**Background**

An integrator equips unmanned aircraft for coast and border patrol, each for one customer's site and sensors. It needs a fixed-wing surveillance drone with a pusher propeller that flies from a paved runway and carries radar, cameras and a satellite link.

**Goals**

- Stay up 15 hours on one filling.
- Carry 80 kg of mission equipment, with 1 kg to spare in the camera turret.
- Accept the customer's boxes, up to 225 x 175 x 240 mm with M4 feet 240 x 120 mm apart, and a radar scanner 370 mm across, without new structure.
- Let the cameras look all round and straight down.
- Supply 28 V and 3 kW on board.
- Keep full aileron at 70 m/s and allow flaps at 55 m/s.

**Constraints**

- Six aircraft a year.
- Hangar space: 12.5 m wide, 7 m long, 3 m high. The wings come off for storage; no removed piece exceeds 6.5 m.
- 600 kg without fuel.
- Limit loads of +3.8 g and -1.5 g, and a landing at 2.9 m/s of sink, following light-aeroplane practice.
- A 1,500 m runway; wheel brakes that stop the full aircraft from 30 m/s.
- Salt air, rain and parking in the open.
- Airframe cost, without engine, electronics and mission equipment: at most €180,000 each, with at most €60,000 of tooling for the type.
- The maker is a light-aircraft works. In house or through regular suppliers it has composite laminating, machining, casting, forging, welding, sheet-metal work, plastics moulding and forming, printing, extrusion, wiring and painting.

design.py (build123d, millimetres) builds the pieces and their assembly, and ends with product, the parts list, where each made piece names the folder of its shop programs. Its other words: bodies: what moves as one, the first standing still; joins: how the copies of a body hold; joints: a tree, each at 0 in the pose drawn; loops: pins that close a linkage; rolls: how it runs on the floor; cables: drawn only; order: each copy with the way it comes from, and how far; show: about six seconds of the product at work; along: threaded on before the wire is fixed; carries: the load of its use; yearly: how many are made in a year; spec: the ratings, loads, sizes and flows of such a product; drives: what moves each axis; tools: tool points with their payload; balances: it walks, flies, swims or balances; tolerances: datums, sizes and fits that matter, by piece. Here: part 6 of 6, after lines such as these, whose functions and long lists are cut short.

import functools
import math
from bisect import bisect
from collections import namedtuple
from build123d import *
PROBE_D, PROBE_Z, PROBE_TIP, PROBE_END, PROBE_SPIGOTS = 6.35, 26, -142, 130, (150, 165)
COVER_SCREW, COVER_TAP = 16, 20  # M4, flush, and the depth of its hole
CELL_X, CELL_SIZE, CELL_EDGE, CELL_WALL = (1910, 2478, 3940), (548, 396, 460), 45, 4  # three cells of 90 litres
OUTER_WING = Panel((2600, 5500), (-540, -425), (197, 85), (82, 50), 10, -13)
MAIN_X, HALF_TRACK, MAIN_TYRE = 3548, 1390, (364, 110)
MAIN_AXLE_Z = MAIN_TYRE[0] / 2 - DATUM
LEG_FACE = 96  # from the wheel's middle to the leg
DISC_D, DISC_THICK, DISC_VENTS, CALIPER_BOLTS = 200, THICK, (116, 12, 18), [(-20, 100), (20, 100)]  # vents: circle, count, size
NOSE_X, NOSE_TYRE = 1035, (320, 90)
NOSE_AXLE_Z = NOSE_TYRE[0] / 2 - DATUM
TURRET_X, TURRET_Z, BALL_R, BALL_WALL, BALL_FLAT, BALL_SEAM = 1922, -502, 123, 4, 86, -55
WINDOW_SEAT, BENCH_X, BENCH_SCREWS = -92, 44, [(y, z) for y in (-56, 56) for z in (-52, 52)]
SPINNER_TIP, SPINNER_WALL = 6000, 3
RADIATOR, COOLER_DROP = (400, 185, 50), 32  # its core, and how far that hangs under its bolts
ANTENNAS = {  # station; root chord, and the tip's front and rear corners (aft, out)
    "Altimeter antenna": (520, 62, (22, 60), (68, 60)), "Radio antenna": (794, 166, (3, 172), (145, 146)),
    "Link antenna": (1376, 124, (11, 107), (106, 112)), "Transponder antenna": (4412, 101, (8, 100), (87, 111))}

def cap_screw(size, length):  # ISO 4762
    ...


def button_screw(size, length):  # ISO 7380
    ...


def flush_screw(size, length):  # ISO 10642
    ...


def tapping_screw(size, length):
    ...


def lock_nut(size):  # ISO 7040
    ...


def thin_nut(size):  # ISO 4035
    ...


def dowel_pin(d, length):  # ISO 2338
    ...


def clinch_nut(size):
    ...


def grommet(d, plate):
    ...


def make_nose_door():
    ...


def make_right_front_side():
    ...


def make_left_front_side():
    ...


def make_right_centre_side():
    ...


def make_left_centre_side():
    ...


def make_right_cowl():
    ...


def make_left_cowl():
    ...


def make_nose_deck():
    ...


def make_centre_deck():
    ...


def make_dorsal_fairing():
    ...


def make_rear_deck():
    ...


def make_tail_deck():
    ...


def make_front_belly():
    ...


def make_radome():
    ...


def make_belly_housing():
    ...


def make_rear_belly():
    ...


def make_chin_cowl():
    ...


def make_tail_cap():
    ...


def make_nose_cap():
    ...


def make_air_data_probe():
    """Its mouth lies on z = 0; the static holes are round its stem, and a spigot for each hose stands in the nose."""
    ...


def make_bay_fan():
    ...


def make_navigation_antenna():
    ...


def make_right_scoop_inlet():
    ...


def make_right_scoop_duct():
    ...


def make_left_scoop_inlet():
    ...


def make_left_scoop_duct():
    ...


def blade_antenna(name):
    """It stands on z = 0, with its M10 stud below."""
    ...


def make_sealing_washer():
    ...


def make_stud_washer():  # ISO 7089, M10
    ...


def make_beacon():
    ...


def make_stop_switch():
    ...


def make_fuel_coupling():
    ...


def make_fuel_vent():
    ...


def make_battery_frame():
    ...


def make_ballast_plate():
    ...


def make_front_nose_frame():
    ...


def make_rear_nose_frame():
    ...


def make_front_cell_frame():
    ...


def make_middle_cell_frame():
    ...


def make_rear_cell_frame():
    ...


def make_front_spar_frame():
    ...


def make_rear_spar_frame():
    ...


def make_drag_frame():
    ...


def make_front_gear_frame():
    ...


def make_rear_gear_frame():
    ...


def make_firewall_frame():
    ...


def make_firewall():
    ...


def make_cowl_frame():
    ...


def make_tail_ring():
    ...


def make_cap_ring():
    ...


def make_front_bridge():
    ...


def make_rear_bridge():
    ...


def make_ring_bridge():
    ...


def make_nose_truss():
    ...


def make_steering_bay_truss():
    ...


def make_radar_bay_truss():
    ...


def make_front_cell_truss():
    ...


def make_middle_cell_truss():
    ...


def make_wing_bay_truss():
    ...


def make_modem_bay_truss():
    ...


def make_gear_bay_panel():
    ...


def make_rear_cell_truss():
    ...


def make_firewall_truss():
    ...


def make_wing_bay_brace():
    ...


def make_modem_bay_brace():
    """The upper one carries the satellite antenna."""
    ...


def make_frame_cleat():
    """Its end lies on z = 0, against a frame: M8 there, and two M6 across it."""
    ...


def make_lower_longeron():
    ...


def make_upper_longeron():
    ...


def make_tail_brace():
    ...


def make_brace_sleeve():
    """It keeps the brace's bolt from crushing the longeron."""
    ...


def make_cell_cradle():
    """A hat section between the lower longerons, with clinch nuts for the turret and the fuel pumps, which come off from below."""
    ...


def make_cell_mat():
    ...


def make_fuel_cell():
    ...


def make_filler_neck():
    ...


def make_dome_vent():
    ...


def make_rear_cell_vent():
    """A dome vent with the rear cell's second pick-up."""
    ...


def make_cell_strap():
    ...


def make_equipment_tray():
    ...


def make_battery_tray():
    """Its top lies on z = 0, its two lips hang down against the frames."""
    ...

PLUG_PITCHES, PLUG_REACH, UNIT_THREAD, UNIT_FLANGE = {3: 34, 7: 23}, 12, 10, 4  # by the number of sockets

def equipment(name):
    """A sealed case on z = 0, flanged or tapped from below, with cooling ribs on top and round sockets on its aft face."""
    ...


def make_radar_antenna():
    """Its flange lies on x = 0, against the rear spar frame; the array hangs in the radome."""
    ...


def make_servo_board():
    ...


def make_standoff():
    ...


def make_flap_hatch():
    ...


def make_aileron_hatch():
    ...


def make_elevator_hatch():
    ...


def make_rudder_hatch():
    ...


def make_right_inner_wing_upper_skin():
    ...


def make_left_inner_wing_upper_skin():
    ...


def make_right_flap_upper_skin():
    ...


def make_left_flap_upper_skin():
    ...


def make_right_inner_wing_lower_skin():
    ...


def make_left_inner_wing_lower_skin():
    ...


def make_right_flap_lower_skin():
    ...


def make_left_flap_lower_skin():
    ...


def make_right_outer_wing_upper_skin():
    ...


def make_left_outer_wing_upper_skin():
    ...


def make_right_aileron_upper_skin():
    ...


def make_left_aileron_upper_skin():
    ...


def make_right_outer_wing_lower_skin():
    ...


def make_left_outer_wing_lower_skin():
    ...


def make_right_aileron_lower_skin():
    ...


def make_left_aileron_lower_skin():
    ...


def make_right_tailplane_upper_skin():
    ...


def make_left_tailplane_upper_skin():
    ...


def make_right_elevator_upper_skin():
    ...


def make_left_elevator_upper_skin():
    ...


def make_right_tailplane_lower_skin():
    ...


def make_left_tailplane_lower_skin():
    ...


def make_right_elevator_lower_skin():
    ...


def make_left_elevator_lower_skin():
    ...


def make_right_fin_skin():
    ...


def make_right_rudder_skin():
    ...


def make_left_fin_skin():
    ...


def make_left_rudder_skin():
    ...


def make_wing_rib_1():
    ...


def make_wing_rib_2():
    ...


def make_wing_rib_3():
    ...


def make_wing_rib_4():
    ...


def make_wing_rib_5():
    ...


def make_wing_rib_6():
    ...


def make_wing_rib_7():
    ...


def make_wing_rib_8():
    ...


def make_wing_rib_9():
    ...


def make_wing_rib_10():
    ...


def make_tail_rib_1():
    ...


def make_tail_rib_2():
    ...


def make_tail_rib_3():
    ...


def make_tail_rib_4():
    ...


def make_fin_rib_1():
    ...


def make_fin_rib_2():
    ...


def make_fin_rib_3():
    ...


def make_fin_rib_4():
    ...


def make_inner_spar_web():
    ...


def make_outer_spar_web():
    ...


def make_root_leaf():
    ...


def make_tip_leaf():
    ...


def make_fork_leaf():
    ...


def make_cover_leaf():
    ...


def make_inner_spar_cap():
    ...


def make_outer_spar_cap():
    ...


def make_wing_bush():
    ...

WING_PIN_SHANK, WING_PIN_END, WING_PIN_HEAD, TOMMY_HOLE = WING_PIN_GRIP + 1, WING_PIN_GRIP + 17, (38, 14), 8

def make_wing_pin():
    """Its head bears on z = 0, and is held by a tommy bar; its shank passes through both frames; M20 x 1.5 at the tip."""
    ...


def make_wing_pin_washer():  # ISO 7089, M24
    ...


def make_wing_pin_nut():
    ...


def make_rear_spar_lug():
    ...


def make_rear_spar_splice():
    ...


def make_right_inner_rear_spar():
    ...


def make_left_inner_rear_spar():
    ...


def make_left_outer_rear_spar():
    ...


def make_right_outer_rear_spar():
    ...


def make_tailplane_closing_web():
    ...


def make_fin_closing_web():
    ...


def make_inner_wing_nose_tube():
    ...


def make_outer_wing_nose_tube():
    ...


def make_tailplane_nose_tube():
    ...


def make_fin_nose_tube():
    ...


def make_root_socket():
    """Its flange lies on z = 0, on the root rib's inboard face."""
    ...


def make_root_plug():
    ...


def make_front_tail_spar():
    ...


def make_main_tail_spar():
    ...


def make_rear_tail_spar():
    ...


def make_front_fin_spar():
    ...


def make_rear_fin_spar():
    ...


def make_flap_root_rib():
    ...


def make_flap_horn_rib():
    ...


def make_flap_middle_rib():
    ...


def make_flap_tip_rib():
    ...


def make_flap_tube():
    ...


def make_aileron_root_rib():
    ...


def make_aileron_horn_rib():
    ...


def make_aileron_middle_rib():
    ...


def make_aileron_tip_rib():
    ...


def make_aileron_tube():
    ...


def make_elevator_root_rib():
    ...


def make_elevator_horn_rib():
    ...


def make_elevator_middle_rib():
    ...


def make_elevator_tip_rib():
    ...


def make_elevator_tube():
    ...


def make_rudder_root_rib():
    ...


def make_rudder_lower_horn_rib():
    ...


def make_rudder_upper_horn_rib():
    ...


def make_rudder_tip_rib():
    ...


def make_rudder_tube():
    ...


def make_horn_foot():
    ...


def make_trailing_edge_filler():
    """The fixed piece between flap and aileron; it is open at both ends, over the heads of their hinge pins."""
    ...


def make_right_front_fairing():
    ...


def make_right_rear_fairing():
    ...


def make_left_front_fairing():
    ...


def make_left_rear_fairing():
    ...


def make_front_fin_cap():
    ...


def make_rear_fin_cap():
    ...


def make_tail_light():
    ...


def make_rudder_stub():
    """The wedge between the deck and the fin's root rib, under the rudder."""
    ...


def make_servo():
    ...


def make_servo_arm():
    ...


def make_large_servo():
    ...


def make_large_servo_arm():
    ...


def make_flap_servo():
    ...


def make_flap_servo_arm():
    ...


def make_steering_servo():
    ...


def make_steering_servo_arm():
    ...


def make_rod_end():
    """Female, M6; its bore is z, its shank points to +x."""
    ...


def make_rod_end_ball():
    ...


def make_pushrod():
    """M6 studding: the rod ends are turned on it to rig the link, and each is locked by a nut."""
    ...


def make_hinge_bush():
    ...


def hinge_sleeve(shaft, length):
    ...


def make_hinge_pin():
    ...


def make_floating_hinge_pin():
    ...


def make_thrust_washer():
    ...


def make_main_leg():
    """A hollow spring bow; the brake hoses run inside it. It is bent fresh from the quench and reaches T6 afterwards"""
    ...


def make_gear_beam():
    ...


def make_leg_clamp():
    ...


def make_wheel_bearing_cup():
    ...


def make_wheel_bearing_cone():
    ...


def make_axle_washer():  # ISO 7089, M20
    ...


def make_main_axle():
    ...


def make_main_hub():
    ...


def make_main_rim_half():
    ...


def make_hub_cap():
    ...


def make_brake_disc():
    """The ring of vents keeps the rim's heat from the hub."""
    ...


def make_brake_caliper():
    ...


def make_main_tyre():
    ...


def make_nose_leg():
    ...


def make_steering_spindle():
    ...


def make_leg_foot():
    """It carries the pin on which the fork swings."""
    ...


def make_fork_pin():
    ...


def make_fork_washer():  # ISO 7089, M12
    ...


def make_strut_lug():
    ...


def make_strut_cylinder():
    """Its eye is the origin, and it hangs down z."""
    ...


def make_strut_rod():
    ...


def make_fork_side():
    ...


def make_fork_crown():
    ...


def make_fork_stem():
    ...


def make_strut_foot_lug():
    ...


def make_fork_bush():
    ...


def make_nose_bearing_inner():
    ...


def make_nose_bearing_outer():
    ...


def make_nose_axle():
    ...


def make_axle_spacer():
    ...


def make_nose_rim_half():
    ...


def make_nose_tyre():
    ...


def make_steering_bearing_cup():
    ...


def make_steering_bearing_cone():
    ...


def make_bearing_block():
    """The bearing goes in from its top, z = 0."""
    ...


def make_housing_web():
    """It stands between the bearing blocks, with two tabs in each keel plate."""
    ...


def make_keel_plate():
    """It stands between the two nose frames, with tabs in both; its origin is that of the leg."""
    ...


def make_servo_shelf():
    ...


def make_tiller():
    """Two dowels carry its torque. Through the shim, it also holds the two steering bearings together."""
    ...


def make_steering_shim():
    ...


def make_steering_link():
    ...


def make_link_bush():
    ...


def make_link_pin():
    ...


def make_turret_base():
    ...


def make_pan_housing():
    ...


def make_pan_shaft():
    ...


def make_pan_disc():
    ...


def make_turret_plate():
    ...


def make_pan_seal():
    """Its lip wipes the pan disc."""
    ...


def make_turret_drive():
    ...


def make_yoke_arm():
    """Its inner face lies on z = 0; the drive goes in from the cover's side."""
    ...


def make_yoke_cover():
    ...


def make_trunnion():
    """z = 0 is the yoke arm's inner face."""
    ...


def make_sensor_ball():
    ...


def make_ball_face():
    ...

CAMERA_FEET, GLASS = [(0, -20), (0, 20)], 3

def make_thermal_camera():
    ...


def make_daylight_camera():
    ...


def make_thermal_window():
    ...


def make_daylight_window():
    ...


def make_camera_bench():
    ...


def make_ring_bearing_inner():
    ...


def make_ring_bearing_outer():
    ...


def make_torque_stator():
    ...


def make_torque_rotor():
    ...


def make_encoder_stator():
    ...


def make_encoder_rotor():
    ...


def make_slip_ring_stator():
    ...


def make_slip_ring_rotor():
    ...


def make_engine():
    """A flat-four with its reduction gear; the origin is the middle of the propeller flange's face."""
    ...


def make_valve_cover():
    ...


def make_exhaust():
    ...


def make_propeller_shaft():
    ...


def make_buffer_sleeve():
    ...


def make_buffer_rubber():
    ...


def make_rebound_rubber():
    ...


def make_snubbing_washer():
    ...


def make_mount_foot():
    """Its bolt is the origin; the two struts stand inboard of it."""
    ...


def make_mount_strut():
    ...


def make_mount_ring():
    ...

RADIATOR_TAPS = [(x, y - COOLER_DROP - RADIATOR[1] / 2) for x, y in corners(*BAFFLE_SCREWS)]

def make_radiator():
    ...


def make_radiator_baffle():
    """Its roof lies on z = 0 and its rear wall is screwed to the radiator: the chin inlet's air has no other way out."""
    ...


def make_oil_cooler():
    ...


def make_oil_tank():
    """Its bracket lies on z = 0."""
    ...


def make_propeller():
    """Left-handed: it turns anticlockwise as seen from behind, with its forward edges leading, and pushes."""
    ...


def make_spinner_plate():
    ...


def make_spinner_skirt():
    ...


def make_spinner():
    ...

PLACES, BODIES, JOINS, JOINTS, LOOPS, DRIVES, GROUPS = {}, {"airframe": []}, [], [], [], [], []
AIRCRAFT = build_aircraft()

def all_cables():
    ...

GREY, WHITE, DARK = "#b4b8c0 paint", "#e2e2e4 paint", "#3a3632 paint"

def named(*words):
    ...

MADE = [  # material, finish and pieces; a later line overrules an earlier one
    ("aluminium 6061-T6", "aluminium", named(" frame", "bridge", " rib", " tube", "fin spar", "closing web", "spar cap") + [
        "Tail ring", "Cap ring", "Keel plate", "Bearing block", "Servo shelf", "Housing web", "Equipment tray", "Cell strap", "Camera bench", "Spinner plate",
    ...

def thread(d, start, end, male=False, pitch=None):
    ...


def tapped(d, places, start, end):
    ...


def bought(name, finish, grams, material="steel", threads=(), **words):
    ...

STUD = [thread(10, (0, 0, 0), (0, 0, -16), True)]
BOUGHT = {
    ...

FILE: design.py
    **{piece: bought(f"blade {piece.lower()}, M10 stud", GREY, 250, "PA6-GF30", STUD) for piece in ANTENNAS},
    "Beacon": bought("red anti-collision beacon 28 V 12 W, M10 stud", "#b5201c plastic", 90, "PC", STUD),
    "Tail light": bought("white position light 28 V 3 W", "dark grey plastic", 12, "PC"),
    "Stop switch": bought("ignition stop switch, two poles, 28 V 5 A, M10", GREY, 30, threads=STUD),
    "Fuel coupling": bought("flush self-sealing fuel coupling, M10", GREY, 40, "aluminium", STUD),
    "Fuel vent": bought("flush vent with flame screen, M10", GREY, 20, "aluminium", STUD),
    "Radar antenna": bought("radar scanner with pedestal 28 V 80 W", "gold anodised aluminium", 18000, "aluminium"),
    "Turret drive": bought("two-axis servo drive with gyros 28 V 10 A", "black anodised aluminium", 160, "aluminium"),
    "Thermal camera": bought("thermal camera with lens 28 V 12 W", "black paint", 900, "aluminium", tapped(4, CAMERA_FEET, 0, UNIT_THREAD)),
    "Daylight camera": bought("daylight zoom camera 28 V 5 W", "black paint", 400, "aluminium", tapped(4, CAMERA_FEET, 0, UNIT_THREAD)),
    "Thermal window": bought("germanium window 64 x 3", "dark grey glass", 51, "glass"),
    "Daylight window": bought("sapphire window 46 x 3", "clear", 20, "glass"),
    "Main tyre": bought("aircraft tyre 364 x 110 for a 7 inch rim, with tube", "#55565a rubber", 2600, "rubber"),
    "Nose tyre": bought("aircraft tyre 320 x 90 for a 5 inch rim, with tube", "#55565a rubber", 1700, "rubber"),
    "Brake caliper": bought("hydraulic brake caliper for a 200 disc", "gold anodised aluminium", 450, "aluminium", tapped(8, CALIPER_BOLTS, -LEG_FACE, 14 - LEG_FACE)),
    "Filler neck": bought("weld-in neck with cap, pick-up, float vent valve and capacitive level probe 28 V 1 W", "red plastic", 260, "PA6"),
    "Radiator": bought("coolant radiator 400 x 185", "black paint", 2400, "aluminium", tapped(5, RADIATOR_TAPS, RADIATOR[2], RADIATOR[2] - UNIT_THREAD)),
    "Oil cooler": bought("oil cooler 260 x 110", "black paint", 900, "aluminium"),
    "Oil tank": bought("dry sump oil tank 3 litres", "stainless steel", 1500, "stainless steel 304"),
    "Propeller": bought("three-blade pusher propeller 1264 mm, six M8 on 101.6", "#7d8188 paint", 5500, "carbon laminate")}
PIECES = {**{piece: {"folder": piece.lower().replace(" ", "_"), "material": material, "finish": finish}
             for material, finish, pieces in MADE for piece in pieces if piece not in BOUGHT}, **BOUGHT}
PIECES["Chin cowl"]["inside"] = "black paint"
PIECES[f"Flush screw M4x{COVER_SCREW}"]["finish"] = GREY
for cover in named(" hatch"):
    PIECES[cover]["flexible"] = True
PIECES["Wing pin"]["threads"] = [thread(20, (0, 0, -WING_PIN_SHANK), (0, 0, -WING_PIN_END), True, 1.5)]

FULL_RIGHT = {"right aileron": -20, "left aileron": 20, "rudder": 25, "nose steering": 30}


def copies(piece, part):
    return [place * part for place in PLACES[piece]]


if __name__ == "__main__":
    assembly = Compound(children=[
        *copies("Firewall frame", make_firewall_frame()),  # Firewall frame
        *copies("Lower longeron", make_lower_longeron()),  # Lower longeron
        *copies("Upper longeron", make_upper_longeron()),  # Upper longeron
        *copies("Rear cell frame", make_rear_cell_frame()),  # Rear cell frame
        *copies("Grommet 64x7.94", grommet(64, 7.94)),  # Grommet 64x7.94
        *copies("Rear gear frame", make_rear_gear_frame()),  # Rear gear frame
        *copies("Front gear frame", make_front_gear_frame()),  # Front gear frame
        *copies("Gear beam", make_gear_beam()),  # Gear beam
        *copies("Cap screw M12x35", cap_screw(12, 35)),  # Cap screw M12x35
        *copies("Drag frame", make_drag_frame()),  # Drag frame
        *copies("Rear spar frame", make_rear_spar_frame()),  # Rear spar frame
        *copies("Grommet 64x9.53", grommet(64, 9.53)),  # Grommet 64x9.53
        *copies("Grommet 36x9.53", grommet(36, 9.53)),  # Grommet 36x9.53
        *copies("Front spar frame", make_front_spar_frame()),  # Front spar frame
        *copies("Middle cell frame", make_middle_cell_frame()),  # Middle cell frame
        *copies("Front cell frame", make_front_cell_frame()),  # Front cell frame
        *copies("Rear nose frame", make_rear_nose_frame()),  # Rear nose frame

        *copies("Keel plate", make_keel_plate()),  # Keel plate
        *copies("Bearing block", make_bearing_block()),  # Bearing block
        *copies("Steering bearing cup", make_steering_bearing_cup()),  # Steering bearing cup
        *copies("Steering bearing cone", make_steering_bearing_cone()),  # Steering bearing cone
        *copies("Servo shelf", make_servo_shelf()),  # Servo shelf
        *copies("Housing web", make_housing_web()),  # Housing web
        *copies("Steering servo", make_steering_servo()),  # Steering servo
        *copies("Steering servo arm", make_steering_servo_arm()),  # Steering servo arm
        *copies("Cap screw M8x20", cap_screw(8, 20)),  # Cap screw M8x20
        *copies("Cap screw M8x25", cap_screw(8, 25)),  # Cap screw M8x25
        *copies("Front nose frame", make_front_nose_frame()),  # Front nose frame
        *copies("Frame cleat", make_frame_cleat()),  # Frame cleat
        *copies("Cell cradle", make_cell_cradle()),  # Cell cradle
        *copies("Clinch nut M4", clinch_nut(4)),  # Clinch nut M4
        *copies("Fuel pump module", equipment("Fuel pump module")),  # Fuel pump module
        *copies("Button screw M4x10", button_screw(4, 10)),  # Button screw M4x10
        *copies("Clinch nut M5", clinch_nut(5)),  # Clinch nut M5
        *copies("Radar antenna", make_radar_antenna()),  # Radar antenna
        *copies("Wing bay brace", make_wing_bay_brace()),  # Wing bay brace
        *copies("Modem bay brace", make_modem_bay_brace()),  # Modem bay brace
        *copies("Cap screw M6x35", cap_screw(6, 35)),  # Cap screw M6x35
        *copies("Button screw M4x16", button_screw(4, 16)),  # Button screw M4x16
        *copies("Cap screw M6x20", cap_screw(6, 20)),  # Cap screw M6x20
        *copies("Turret base", make_turret_base()),  # Turret base
        *copies("Pan seal", make_pan_seal()),  # Pan seal
        *copies("Equipment tray", make_equipment_tray()),  # Equipment tray
        *copies("Mission computer", equipment("Mission computer")),  # Mission computer
        *copies("Button screw M4x12", button_screw(4, 12)),  # Button screw M4x12
        *copies("Radar processor", equipment("Radar processor")),  # Radar processor
        *copies("Button screw M5x30", button_screw(5, 30)),  # Button screw M5x30
        *copies("Satellite modem", equipment("Satellite modem")),  # Satellite modem
        *copies("Standoff", make_standoff()),  # Standoff
        *copies("Servo board", make_servo_board()),  # Servo board
        *copies("Generator regulator", equipment("Generator regulator")),  # Generator regulator
        *copies("Brake pump", equipment("Brake pump")),  # Brake pump
        *copies("Firewall", make_firewall()),  # Firewall
        *copies("Grommet 64x8.55", grommet(64, 8.55)),  # Grommet 64x8.55
        *copies("Grommet 20x8.55", grommet(20, 8.55)),  # Grommet 20x8.55
        *copies("Steering bay truss", make_steering_bay_truss()),  # Steering bay truss
        *copies("Cap screw M6x50", cap_screw(6, 50)),  # Cap screw M6x50
        *copies("Cap screw M6x30", cap_screw(6, 30)),  # Cap screw M6x30
        *copies("Radar bay truss", make_radar_bay_truss()),  # Radar bay truss
        *copies("Front cell truss", make_front_cell_truss()),  # Front cell truss
        *copies("Middle cell truss", make_middle_cell_truss()),  # Middle cell truss
        *copies("Modem bay truss", make_modem_bay_truss()),  # Modem bay truss
        *copies("Gear bay panel", make_gear_bay_panel()),  # Gear bay panel
        *copies("Rear cell truss", make_rear_cell_truss()),  # Rear cell truss
        *copies("Firewall truss", make_firewall_truss()),  # Firewall truss
        *copies("Oil tank", make_oil_tank()),  # Oil tank
        *copies("Cap screw M6x12", cap_screw(6, 12)),  # Cap screw M6x12
        *copies("Cowl frame", make_cowl_frame()),  # Cowl frame
        *copies("Radiator baffle", make_radiator_baffle()),  # Radiator baffle
        *copies("Front bridge", make_front_bridge()),  # Front bridge
        *copies("Rear bridge", make_rear_bridge()),  # Rear bridge
        *copies("Ring bridge", make_ring_bridge()),  # Ring bridge
        *copies("Brace sleeve", make_brace_sleeve()),  # Brace sleeve
        *copies("Tail brace", make_tail_brace()),  # Tail brace
        *copies("Cap screw M8x50", cap_screw(8, 50)),  # Cap screw M8x50
        *copies("Lock nut M8", lock_nut(8)),  # Lock nut M8
        *copies("Battery tray", make_battery_tray()),  # Battery tray
        *copies("Clinch nut M6", clinch_nut(6)),  # Clinch nut M6
        *copies("Battery", equipment("Battery")),  # Battery
        *copies("Button screw M6x12", button_screw(6, 12)),  # Button screw M6x12
        *copies("Battery frame", make_battery_frame()),  # Battery frame
        *copies("Lock nut M6", lock_nut(6)),  # Lock nut M6
        *copies("Nose truss", make_nose_truss()),  # Nose truss
        *copies("Ballast plate", make_ballast_plate()),  # Ballast plate
        *copies("Cap screw M10x150", cap_screw(10, 150)),  # Cap screw M10x150
        *copies("Lock nut M10", lock_nut(10)),  # Lock nut M10
        *copies("Mount ring", make_mount_ring()),  # Mount ring
        *copies("Mount strut", make_mount_strut()),  # Mount strut
        *copies("Mount foot", make_mount_foot()),  # Mount foot
        *copies("Buffer rubber", make_buffer_rubber()),  # Buffer rubber
        *copies("Buffer sleeve", make_buffer_sleeve()),  # Buffer sleeve
        *copies("Rebound rubber", make_rebound_rubber()),  # Rebound rubber
        *copies("Snubbing washer", make_snubbing_washer()),  # Snubbing washer
        *copies("Radiator", make_radiator()),  # Radiator
        *copies("Cap screw M8x16", cap_screw(8, 16)),  # Cap screw M8x16
        *copies("Oil cooler", make_oil_cooler()),  # Oil cooler
        *copies("Cap screw M10x30", cap_screw(10, 30)),  # Cap screw M10x30
        *copies("Engine", make_engine()),  # Engine
        *copies("Propeller shaft", make_propeller_shaft()),  # Propeller shaft
        *copies("Exhaust", make_exhaust()),  # Exhaust
        *copies("Valve cover", make_valve_cover()),  # Valve cover
        *copies("Cap screw M12x120", cap_screw(12, 120)),  # Cap screw M12x120
        *copies("Lock nut M12", lock_nut(12)),  # Lock nut M12
        *copies("Tail ring", make_tail_ring()),  # Tail ring
        *copies("Cap ring", make_cap_ring()),  # Cap ring
        *copies("Tail cap", make_tail_cap()),  # Tail cap
        *copies("Tail deck", make_tail_deck()),  # Tail deck
        *copies("Right front fairing", make_right_front_fairing()),  # Right front fairing
        *copies("Right rear fairing", make_right_rear_fairing()),  # Right rear fairing
        *copies("Main tail spar", make_main_tail_spar()),  # Main tail spar
        *copies("Tail rib 1", make_tail_rib_1()),  # Tail rib 1
        *copies("Grommet 20x4.76", grommet(20, 4.76)),  # Grommet 20x4.76
        *copies("Servo", make_servo()),  # Servo
        *copies("Servo arm", make_servo_arm()),  # Servo arm
        *copies("Cap screw M4x12", cap_screw(4, 12)),  # Cap screw M4x12
        *copies("Tail rib 2", make_tail_rib_2()),  # Tail rib 2
        *copies("Tail rib 3", make_tail_rib_3()),  # Tail rib 3
        *copies("Front tail spar", make_front_tail_spar()),  # Front tail spar
        *copies("Rear tail spar", make_rear_tail_spar()),  # Rear tail spar
        *copies("Tail rib 4", make_tail_rib_4()),  # Tail rib 4
        *copies("Tailplane nose tube", make_tailplane_nose_tube()),  # Tailplane nose tube
        *copies("Tailplane closing web", make_tailplane_closing_web()),  # Tailplane closing web
        *copies("Right tailplane upper skin", make_right_tailplane_upper_skin()),  # Right tailplane upper skin
        *copies("Right tailplane lower skin", make_right_tailplane_lower_skin()),  # Right tailplane lower skin
        *copies("Hinge bush", make_hinge_bush()),  # Hinge bush
        *copies("Elevator hatch", make_elevator_hatch()),  # Elevator hatch
        *copies("Elevator tube", make_elevator_tube()),  # Elevator tube
        *copies("Elevator root rib", make_elevator_root_rib()),  # Elevator root rib
        *copies("Elevator horn rib", make_elevator_horn_rib()),  # Elevator horn rib
        *copies("Hinge sleeve 15.875x12", hinge_sleeve(15.875, 12)),  # Hinge sleeve 15.875x12
        *copies("Elevator middle rib", make_elevator_middle_rib()),  # Elevator middle rib
        *copies("Elevator tip rib", make_elevator_tip_rib()),  # Elevator tip rib
        *copies("Right elevator upper skin", make_right_elevator_upper_skin()),  # Right elevator upper skin
        *copies("Right elevator lower skin", make_right_elevator_lower_skin()),  # Right elevator lower skin
        *copies("Thrust washer", make_thrust_washer()),  # Thrust washer
        *copies("Hinge pin", make_hinge_pin()),  # Hinge pin
        *copies("Floating hinge pin", make_floating_hinge_pin()),  # Floating hinge pin
        *copies("Pushrod", make_pushrod()),  # Pushrod
        *copies("Thin nut M6", thin_nut(6)),  # Thin nut M6
        *copies("Rod end", make_rod_end()),  # Rod end
        *copies("Rod end ball", make_rod_end_ball()),  # Rod end ball
        *copies("Cap screw M6x16", cap_screw(6, 16)),  # Cap screw M6x16
        *copies("Cap screw M8x30", cap_screw(8, 30)),  # Cap screw M8x30
        *copies("Left front fairing", make_left_front_fairing()),  # Left front fairing
        *copies("Left rear fairing", make_left_rear_fairing()),  # Left rear fairing
        *copies("Left tailplane upper skin", make_left_tailplane_upper_skin()),  # Left tailplane upper skin
        *copies("Left tailplane lower skin", make_left_tailplane_lower_skin()),  # Left tailplane lower skin
        *copies("Left elevator upper skin", make_left_elevator_upper_skin()),  # Left elevator upper skin
        *copies("Left elevator lower skin", make_left_elevator_lower_skin()),  # Left elevator lower skin
        *copies("Front fin spar", make_front_fin_spar()),  # Front fin spar
        *copies("Rear fin spar", make_rear_fin_spar()),  # Rear fin spar
        *copies("Fin rib 1", make_fin_rib_1()),  # Fin rib 1
        *copies("Fin rib 2", make_fin_rib_2()),  # Fin rib 2
        *copies("Fin rib 3", make_fin_rib_3()),  # Fin rib 3
        *copies("Fin rib 4", make_fin_rib_4()),  # Fin rib 4
        *copies("Fin nose tube", make_fin_nose_tube()),  # Fin nose tube
        *copies("Fin closing web", make_fin_closing_web()),  # Fin closing web
        *copies("Right fin skin", make_right_fin_skin()),  # Right fin skin
        *copies("Left fin skin", make_left_fin_skin()),  # Left fin skin
        *copies("Rudder hatch", make_rudder_hatch()),  # Rudder hatch
        *copies("Rudder tube", make_rudder_tube()),  # Rudder tube
        *copies("Rudder root rib", make_rudder_root_rib()),  # Rudder root rib
        *copies("Rudder lower horn rib", make_rudder_lower_horn_rib()),  # Rudder lower horn rib
        *copies("Rudder upper horn rib", make_rudder_upper_horn_rib()),  # Rudder upper horn rib
        *copies("Rudder tip rib", make_rudder_tip_rib()),  # Rudder tip rib
        *copies("Right rudder skin", make_right_rudder_skin()),  # Right rudder skin
        *copies("Left rudder skin", make_left_rudder_skin()),  # Left rudder skin
        *copies("Horn foot", make_horn_foot()),  # Horn foot
        *copies("Rudder stub", make_rudder_stub()),  # Rudder stub
        *copies("Front fin cap", make_front_fin_cap()),  # Front fin cap
        *copies("Rear fin cap", make_rear_fin_cap()),  # Rear fin cap
        *copies("Tail light", make_tail_light()),  # Tail light
        *copies("Main leg", make_main_leg()),  # Main leg
        *copies("Main axle", make_main_axle()),  # Main axle
        *copies("Cap screw M8x75", cap_screw(8, 75)),  # Cap screw M8x75
        *copies("Main hub", make_main_hub()),  # Main hub
        *copies("Wheel bearing cup", make_wheel_bearing_cup()),  # Wheel bearing cup
        *copies("Wheel bearing cone", make_wheel_bearing_cone()),  # Wheel bearing cone
        *copies("Brake disc", make_brake_disc()),  # Brake disc
        *copies("Button screw M6x20", button_screw(6, 20)),  # Button screw M6x20
        *copies("Main rim half", make_main_rim_half()),  # Main rim half
        *copies("Main tyre", make_main_tyre()),  # Main tyre
        *copies("Axle washer", make_axle_washer()),  # Axle washer
        *copies("Lock nut M20", lock_nut(20)),  # Lock nut M20
        *copies("Hub cap", make_hub_cap()),  # Hub cap
        *copies("Brake caliper", make_brake_caliper()),  # Brake caliper
        *copies("Leg clamp", make_leg_clamp()),  # Leg clamp
        *copies("Cap screw M16x150", cap_screw(16, 150)),  # Cap screw M16x150
        *copies("Front belly", make_front_belly()),  # Front belly
        *copies("Altimeter antenna", blade_antenna("Altimeter antenna")),  # Altimeter antenna
        *copies("Sealing washer", make_sealing_washer()),  # Sealing washer
        *copies("Stud washer", make_stud_washer()),  # Stud washer
        *copies("Thin nut M10", thin_nut(10)),  # Thin nut M10
        *copies("Radio antenna", blade_antenna("Radio antenna")),  # Radio antenna
        *copies("Link antenna", blade_antenna("Link antenna")),  # Link antenna
        *copies("Rear belly", make_rear_belly()),  # Rear belly
        *copies("Transponder antenna", blade_antenna("Transponder antenna")),  # Transponder antenna
        *copies("Fuel coupling", make_fuel_coupling()),  # Fuel coupling
        *copies("Fuel vent", make_fuel_vent()),  # Fuel vent
        *copies("Bay fan", make_bay_fan()),  # Bay fan
        *copies("Fork side", make_fork_side()),  # Fork side
        *copies("Fork crown", make_fork_crown()),  # Fork crown
        *copies("Fork stem", make_fork_stem()),  # Fork stem
        *copies("Strut foot lug", make_strut_foot_lug()),  # Strut foot lug
        *copies("Fork bush", make_fork_bush()),  # Fork bush
        *copies("Nose rim half", make_nose_rim_half()),  # Nose rim half
        *copies("Nose bearing outer", make_nose_bearing_outer()),  # Nose bearing outer
        *copies("Nose bearing inner", make_nose_bearing_inner()),  # Nose bearing inner
        *copies("Nose axle", make_nose_axle()),  # Nose axle
        *copies("Nose tyre", make_nose_tyre()),  # Nose tyre
        *copies("Cap screw M6x55", cap_screw(6, 55)),  # Cap screw M6x55
        *copies("Axle spacer", make_axle_spacer()),  # Axle spacer
        *copies("Button screw M10x25", button_screw(10, 25)),  # Button screw M10x25
        *copies("Nose leg", make_nose_leg()),  # Nose leg
        *copies("Strut lug", make_strut_lug()),  # Strut lug
        *copies("Leg foot", make_leg_foot()),  # Leg foot
        *copies("Steering spindle", make_steering_spindle()),  # Steering spindle
        *copies("Dowel pin 10x55", dowel_pin(10, 55)),  # Dowel pin 10x55
        *copies("Dowel pin 10x30", dowel_pin(10, 30)),  # Dowel pin 10x30
        *copies("Fork pin", make_fork_pin()),  # Fork pin
        *copies("Fork washer", make_fork_washer()),  # Fork washer
        *copies("Strut cylinder", make_strut_cylinder()),  # Strut cylinder
        *copies("Strut rod", make_strut_rod()),  # Strut rod
        *copies("Cap screw M10x45", cap_screw(10, 45)),  # Cap screw M10x45
        *copies("Steering shim", make_steering_shim()),  # Steering shim
        *copies("Tiller", make_tiller()),  # Tiller
        *copies("Steering link", make_steering_link()),  # Steering link
        *copies("Link bush", make_link_bush()),  # Link bush
        *copies("Link pin", make_link_pin()),  # Link pin
        *copies("Pan housing", make_pan_housing()),  # Pan housing
        *copies("Ring bearing outer", make_ring_bearing_outer()),  # Ring bearing outer
        *copies("Ring bearing inner", make_ring_bearing_inner()),  # Ring bearing inner
        *copies("Pan shaft", make_pan_shaft()),  # Pan shaft
        *copies("Torque stator", make_torque_stator()),  # Torque stator
        *copies("Torque rotor", make_torque_rotor()),  # Torque rotor
        *copies("Encoder stator", make_encoder_stator()),  # Encoder stator
        *copies("Encoder rotor", make_encoder_rotor()),  # Encoder rotor
        *copies("Slip ring stator", make_slip_ring_stator()),  # Slip ring stator
        *copies("Slip ring rotor", make_slip_ring_rotor()),  # Slip ring rotor
        *copies("Turret plate", make_turret_plate()),  # Turret plate
        *copies("Flush screw M6x16", flush_screw(6, 16)),  # Flush screw M6x16
        *copies("Pan disc", make_pan_disc()),  # Pan disc
        *copies("Flush screw M5x20", flush_screw(5, 20)),  # Flush screw M5x20
        *copies("Turret drive", make_turret_drive()),  # Turret drive
        *copies("Sensor ball", make_sensor_ball()),  # Sensor ball
        *copies("Trunnion", make_trunnion()),  # Trunnion
        *copies("Cap screw M4x16", cap_screw(4, 16)),  # Cap screw M4x16
        *copies("Camera bench", make_camera_bench()),  # Camera bench
        *copies("Thermal camera", make_thermal_camera()),  # Thermal camera
        *copies("Daylight camera", make_daylight_camera()),  # Daylight camera
        *copies("Tapping screw 3.5x9.5", tapping_screw(3.5, 9.5)),  # Tapping screw 3.5x9.5
        *copies("Ball face", make_ball_face()),  # Ball face
        *copies("Thermal window", make_thermal_window()),  # Thermal window
        *copies("Daylight window", make_daylight_window()),  # Daylight window
        *copies("Yoke arm", make_yoke_arm()),  # Yoke arm
        *copies("Yoke cover", make_yoke_cover()),  # Yoke cover
        *copies("Button screw M3x8", button_screw(3, 8)),  # Button screw M3x8
        *copies("Button screw M5x10", button_screw(5, 10)),  # Button screw M5x10
        *copies("Flight computer", equipment("Flight computer")),  # Flight computer
        *copies("Navigation antenna", make_navigation_antenna()),  # Navigation antenna
        *copies("Navigation unit", equipment("Navigation unit")),  # Navigation unit
        *copies("Transponder", equipment("Transponder")),  # Transponder
        *copies("Link radio", equipment("Link radio")),  # Link radio
        *copies("Satellite antenna", equipment("Satellite antenna")),  # Satellite antenna
        *copies("Cell mat", make_cell_mat()),  # Cell mat
        *copies("Fuel cell", make_fuel_cell()),  # Fuel cell
        *copies("Filler neck", make_filler_neck()),  # Filler neck
        *copies("Dome vent", make_dome_vent()),  # Dome vent
        *copies("Cell strap", make_cell_strap()),  # Cell strap
        *copies("Button screw M5x35", button_screw(5, 35)),  # Button screw M5x35
        *copies("Rear cell vent", make_rear_cell_vent()),  # Rear cell vent
        *copies("Left front side", make_left_front_side()),  # Left front side
        *copies("Nose cap", make_nose_cap()),  # Nose cap
        *copies("Air data probe", make_air_data_probe()),  # Air data probe
        *copies("Right front side", make_right_front_side()),  # Right front side
        *copies("Right centre side", make_right_centre_side()),  # Right centre side
        *copies("Stop switch", make_stop_switch()),  # Stop switch
        *copies("Left centre side", make_left_centre_side()),  # Left centre side
        *copies("Inner spar web", make_inner_spar_web()),  # Inner spar web
        *copies("Outer spar web", make_outer_spar_web()),  # Outer spar web
        *copies("Root leaf", make_root_leaf()),  # Root leaf
        *copies("Tip leaf", make_tip_leaf()),  # Tip leaf
        *copies("Fork leaf", make_fork_leaf()),  # Fork leaf
        *copies("Cover leaf", make_cover_leaf()),  # Cover leaf
        *copies("Wing bush", make_wing_bush()),  # Wing bush
        *copies("Wing rib 1", make_wing_rib_1()),  # Wing rib 1
        *copies("Root socket", make_root_socket()),  # Root socket
        *copies("Root plug", make_root_plug()),  # Root plug
        *copies("Wing rib 2", make_wing_rib_2()),  # Wing rib 2
        *copies("Flap servo", make_flap_servo()),  # Flap servo
        *copies("Flap servo arm", make_flap_servo_arm()),  # Flap servo arm
        *copies("Wing rib 3", make_wing_rib_3()),  # Wing rib 3
        *copies("Wing rib 4", make_wing_rib_4()),  # Wing rib 4
        *copies("Wing rib 5", make_wing_rib_5()),  # Wing rib 5
        *copies("Wing rib 6", make_wing_rib_6()),  # Wing rib 6
        *copies("Wing rib 7", make_wing_rib_7()),  # Wing rib 7
        *copies("Large servo", make_large_servo()),  # Large servo
        *copies("Large servo arm", make_large_servo_arm()),  # Large servo arm
        *copies("Wing rib 8", make_wing_rib_8()),  # Wing rib 8
        *copies("Wing rib 9", make_wing_rib_9()),  # Wing rib 9
        *copies("Wing rib 10", make_wing_rib_10()),  # Wing rib 10
        *copies("Cap screw M10x90", cap_screw(10, 90)),  # Cap screw M10x90
        *copies("Rear spar lug", make_rear_spar_lug()),  # Rear spar lug
        *copies("Rear spar splice", make_rear_spar_splice()),  # Rear spar splice
        *copies("Inner spar cap", make_inner_spar_cap()),  # Inner spar cap
        *copies("Inner wing nose tube", make_inner_wing_nose_tube()),  # Inner wing nose tube
        *copies("Right inner rear spar", make_right_inner_rear_spar()),  # Right inner rear spar
        *copies("Right inner wing upper skin", make_right_inner_wing_upper_skin()),  # Right inner wing upper skin
        *copies("Right inner wing lower skin", make_right_inner_wing_lower_skin()),  # Right inner wing lower skin
        *copies("Outer spar cap", make_outer_spar_cap()),  # Outer spar cap
        *copies("Outer wing nose tube", make_outer_wing_nose_tube()),  # Outer wing nose tube
        *copies("Right outer rear spar", make_right_outer_rear_spar()),  # Right outer rear spar
        *copies("Right outer wing upper skin", make_right_outer_wing_upper_skin()),  # Right outer wing upper skin
        *copies("Right outer wing lower skin", make_right_outer_wing_lower_skin()),  # Right outer wing lower skin
        *copies("Flap hatch", make_flap_hatch()),  # Flap hatch
        *copies("Flap tube", make_flap_tube()),  # Flap tube
        *copies("Flap root rib", make_flap_root_rib()),  # Flap root rib
        *copies("Flap horn rib", make_flap_horn_rib()),  # Flap horn rib
        *copies("Hinge sleeve 38.1x12", hinge_sleeve(38.1, 12)),  # Hinge sleeve 38.1x12
        *copies("Flap middle rib", make_flap_middle_rib()),  # Flap middle rib
        *copies("Flap tip rib", make_flap_tip_rib()),  # Flap tip rib
        *copies("Right flap upper skin", make_right_flap_upper_skin()),  # Right flap upper skin
        *copies("Right flap lower skin", make_right_flap_lower_skin()),  # Right flap lower skin
        *copies("Aileron hatch", make_aileron_hatch()),  # Aileron hatch
        *copies("Aileron tube", make_aileron_tube()),  # Aileron tube
        *copies("Aileron root rib", make_aileron_root_rib()),  # Aileron root rib
        *copies("Hinge sleeve 12.7x12", hinge_sleeve(12.7, 12)),  # Hinge sleeve 12.7x12
        *copies("Aileron horn rib", make_aileron_horn_rib()),  # Aileron horn rib
        *copies("Aileron middle rib", make_aileron_middle_rib()),  # Aileron middle rib
        *copies("Aileron tip rib", make_aileron_tip_rib()),  # Aileron tip rib
        *copies("Right aileron upper skin", make_right_aileron_upper_skin()),  # Right aileron upper skin
        *copies("Right aileron lower skin", make_right_aileron_lower_skin()),  # Right aileron lower skin
        *copies("Dowel pin 2.5x22", dowel_pin(2.5, 22)),  # Dowel pin 2.5x22
        *copies("Trailing edge filler", make_trailing_edge_filler()),  # Trailing edge filler
        *copies("Wing pin", make_wing_pin()),  # Wing pin
        *copies("Wing pin washer", make_wing_pin_washer()),  # Wing pin washer
        *copies("Wing pin nut", make_wing_pin_nut()),  # Wing pin nut
        *copies("Cap screw M12x30", cap_screw(12, 30)),  # Cap screw M12x30
        *copies("Left inner rear spar", make_left_inner_rear_spar()),  # Left inner rear spar
        *copies("Left inner wing upper skin", make_left_inner_wing_upper_skin()),  # Left inner wing upper skin
        *copies("Left inner wing lower skin", make_left_inner_wing_lower_skin()),  # Left inner wing lower skin
        *copies("Left outer rear spar", make_left_outer_rear_spar()),  # Left outer rear spar
        *copies("Left outer wing upper skin", make_left_outer_wing_upper_skin()),  # Left outer wing upper skin
        *copies("Left outer wing lower skin", make_left_outer_wing_lower_skin()),  # Left outer wing lower skin
        *copies("Left flap upper skin", make_left_flap_upper_skin()),  # Left flap upper skin
        *copies("Left flap lower skin", make_left_flap_lower_skin()),  # Left flap lower skin
        *copies("Left aileron upper skin", make_left_aileron_upper_skin()),  # Left aileron upper skin
        *copies("Left aileron lower skin", make_left_aileron_lower_skin()),  # Left aileron lower skin
        *copies("Wing bay truss", make_wing_bay_truss()),  # Wing bay truss
        *copies("Nose deck", make_nose_deck()),  # Nose deck
        *copies("Flush screw M4x16", flush_screw(4, 16)),  # Flush screw M4x16
        *copies("Centre deck", make_centre_deck()),  # Centre deck
        *copies("Dorsal fairing", make_dorsal_fairing()),  # Dorsal fairing
        *copies("Rear deck", make_rear_deck()),  # Rear deck
        *copies("Beacon", make_beacon()),  # Beacon
        *copies("Nose door", make_nose_door()),  # Nose door
        *copies("Radome", make_radome()),  # Radome
        *copies("Belly housing", make_belly_housing()),  # Belly housing
        *copies("Right cowl", make_right_cowl()),  # Right cowl
        *copies("Left cowl", make_left_cowl()),  # Left cowl
        *copies("Chin cowl", make_chin_cowl()),  # Chin cowl
        *copies("Right scoop inlet", make_right_scoop_inlet()),  # Right scoop inlet
        *copies("Right scoop duct", make_right_scoop_duct()),  # Right scoop duct
        *copies("Left scoop inlet", make_left_scoop_inlet()),  # Left scoop inlet
        *copies("Left scoop duct", make_left_scoop_duct()),  # Left scoop duct
        *copies("Spinner plate", make_spinner_plate()),  # Spinner plate
        *copies("Spinner skirt", make_spinner_skirt()),  # Spinner skirt
        *copies("Propeller", make_propeller()),  # Propeller
        *copies("Cap screw M8x120", cap_screw(8, 120)),  # Cap screw M8x120
        *copies("Spinner", make_spinner()),  # Spinner
    ])

product = {
    "name": "Falcao surveillance aircraft",
    "yearly": 6,
    "pieces": PIECES,
    "bodies": BODIES,
    "joins": JOINS,
    "joints": JOINTS,
    "loops": LOOPS,
    "drives": DRIVES,
    # The payload (radar, satellite terminal, mission computer, turret: 80 kg) is fitted already; the ball has 1 kg to spare
    "tools": [{"on": "Sensor ball-1", "at": AIRCRAFT.point(TURRET_X + WINDOW_SEAT, 0, TURRET_Z), "payload_kg": 1}],
    "tolerances": {"together": [["Tiller", "Steering spindle"]]},  # their dowel holes are reamed as a pair, with the tiller screwed on
    "balances": True,
    "rolls": {"along": [-1, 0, 0], "wheels": [["nose wheel", "Nose tyre-1"], ["right wheel", "Main tyre-1"], ["left wheel", "Main tyre-2"]]},
    "carries": [{"on": [f"Fuel cell-{k + 1}"], "newtons": 640} for k in range(len(CELL_X))],  # 90 litres of petrol each
    # Rails: the engine's generator (28 V, 107 A) and both batteries (26 V, 50 Ah each) meet in the regulator and contactor box, which feeds
    #   the flight bus, 28 V 50 A, to the servo board, with a fuse and an RS-485 pair for each of: four tail servos (2 A), four wing servos (4 A,
    #     through a plug at each root; a flap's frees its brake), steering servo (8 A), brake pump (2.2 A), lights (1 A) and two flight computers
    #     (6 A each: itself 0.6, inertial unit 0.7, and link radio 3.5 on the left, or transponder 1.2 and probe heater 1.1 on the right); 47.2 A;
    #   the payload bus, 28 V 45 A: radar processor and scanner (19 A); mission computer (6 A), which feeds the bay fan (1 A), modem and
    #     antenna (10 A) and, through the slip ring, the turret drive (7 A) with both motors, both encoders and both cameras; 43 A;
    #   the engine bus, 28 V 5 A: ignition, throttle, starter relay, fuel pumps, valves and level probes; each flight computer commands it by a cable
    #     of its own, reads the three levels, and draws the rear cell first, which keeps the centre of mass forward.
    # With everything at its peak, 12 A are left to charge the batteries. The servo board is sealed with a conformal coat.
    # The stop switch grounds both ignitions and opens the contactors of all three buses, which shuts the fuel valve.
    # Where several cables end at one socket they are branches of one harness, and hoses that meet are joined by tees
    "cables": all_cables(),
    "order": GROUPS + AIRCRAFT.steps,
    "show": [
        {"move": {**FULL_RIGHT, "right elevator": -25, "left elevator": -25, "propeller": 360}, "seconds": 1.2},
        {"move": {**{joint: -angle for joint, angle in FULL_RIGHT.items()}, "right elevator": 25, "left elevator": 25, "propeller": 1080,
                  "turret pan": -90, "turret tilt": -45}, "seconds": 1.5},
        {"move": {**dict.fromkeys(FULL_RIGHT, 0), "right elevator": 0, "left elevator": 0, "right flap": 30, "left flap": 30, "propeller": 2160,
                  "turret pan": 120, "turret tilt": -90}, "seconds": 1.5},
        {"move": {"roll": 1500, "propeller": 4320, "right elevator": -15, "left elevator": -15, "turret pan": 0, "turret tilt": -15}, "seconds": 2}],
    "spec": {"grams": 600000, "size": [SPINNER_TIP - PROBE_TIP, 2 * OUTER_WING.span[1], None], "volts": 28, "watts": 3000,
             "loads": [{"on": "Main axle-1", "newtons": 16500, "way": [0, 0, 1], "at": AIRCRAFT.point(MAIN_X, HALF_TRACK, MAIN_AXLE_Z)},
                       {"on": "Nose axle-1", "newtons": 9400, "way": [0, 0, 1], "at": AIRCRAFT.point(NOSE_X, 0, NOSE_AXLE_Z)}]}}
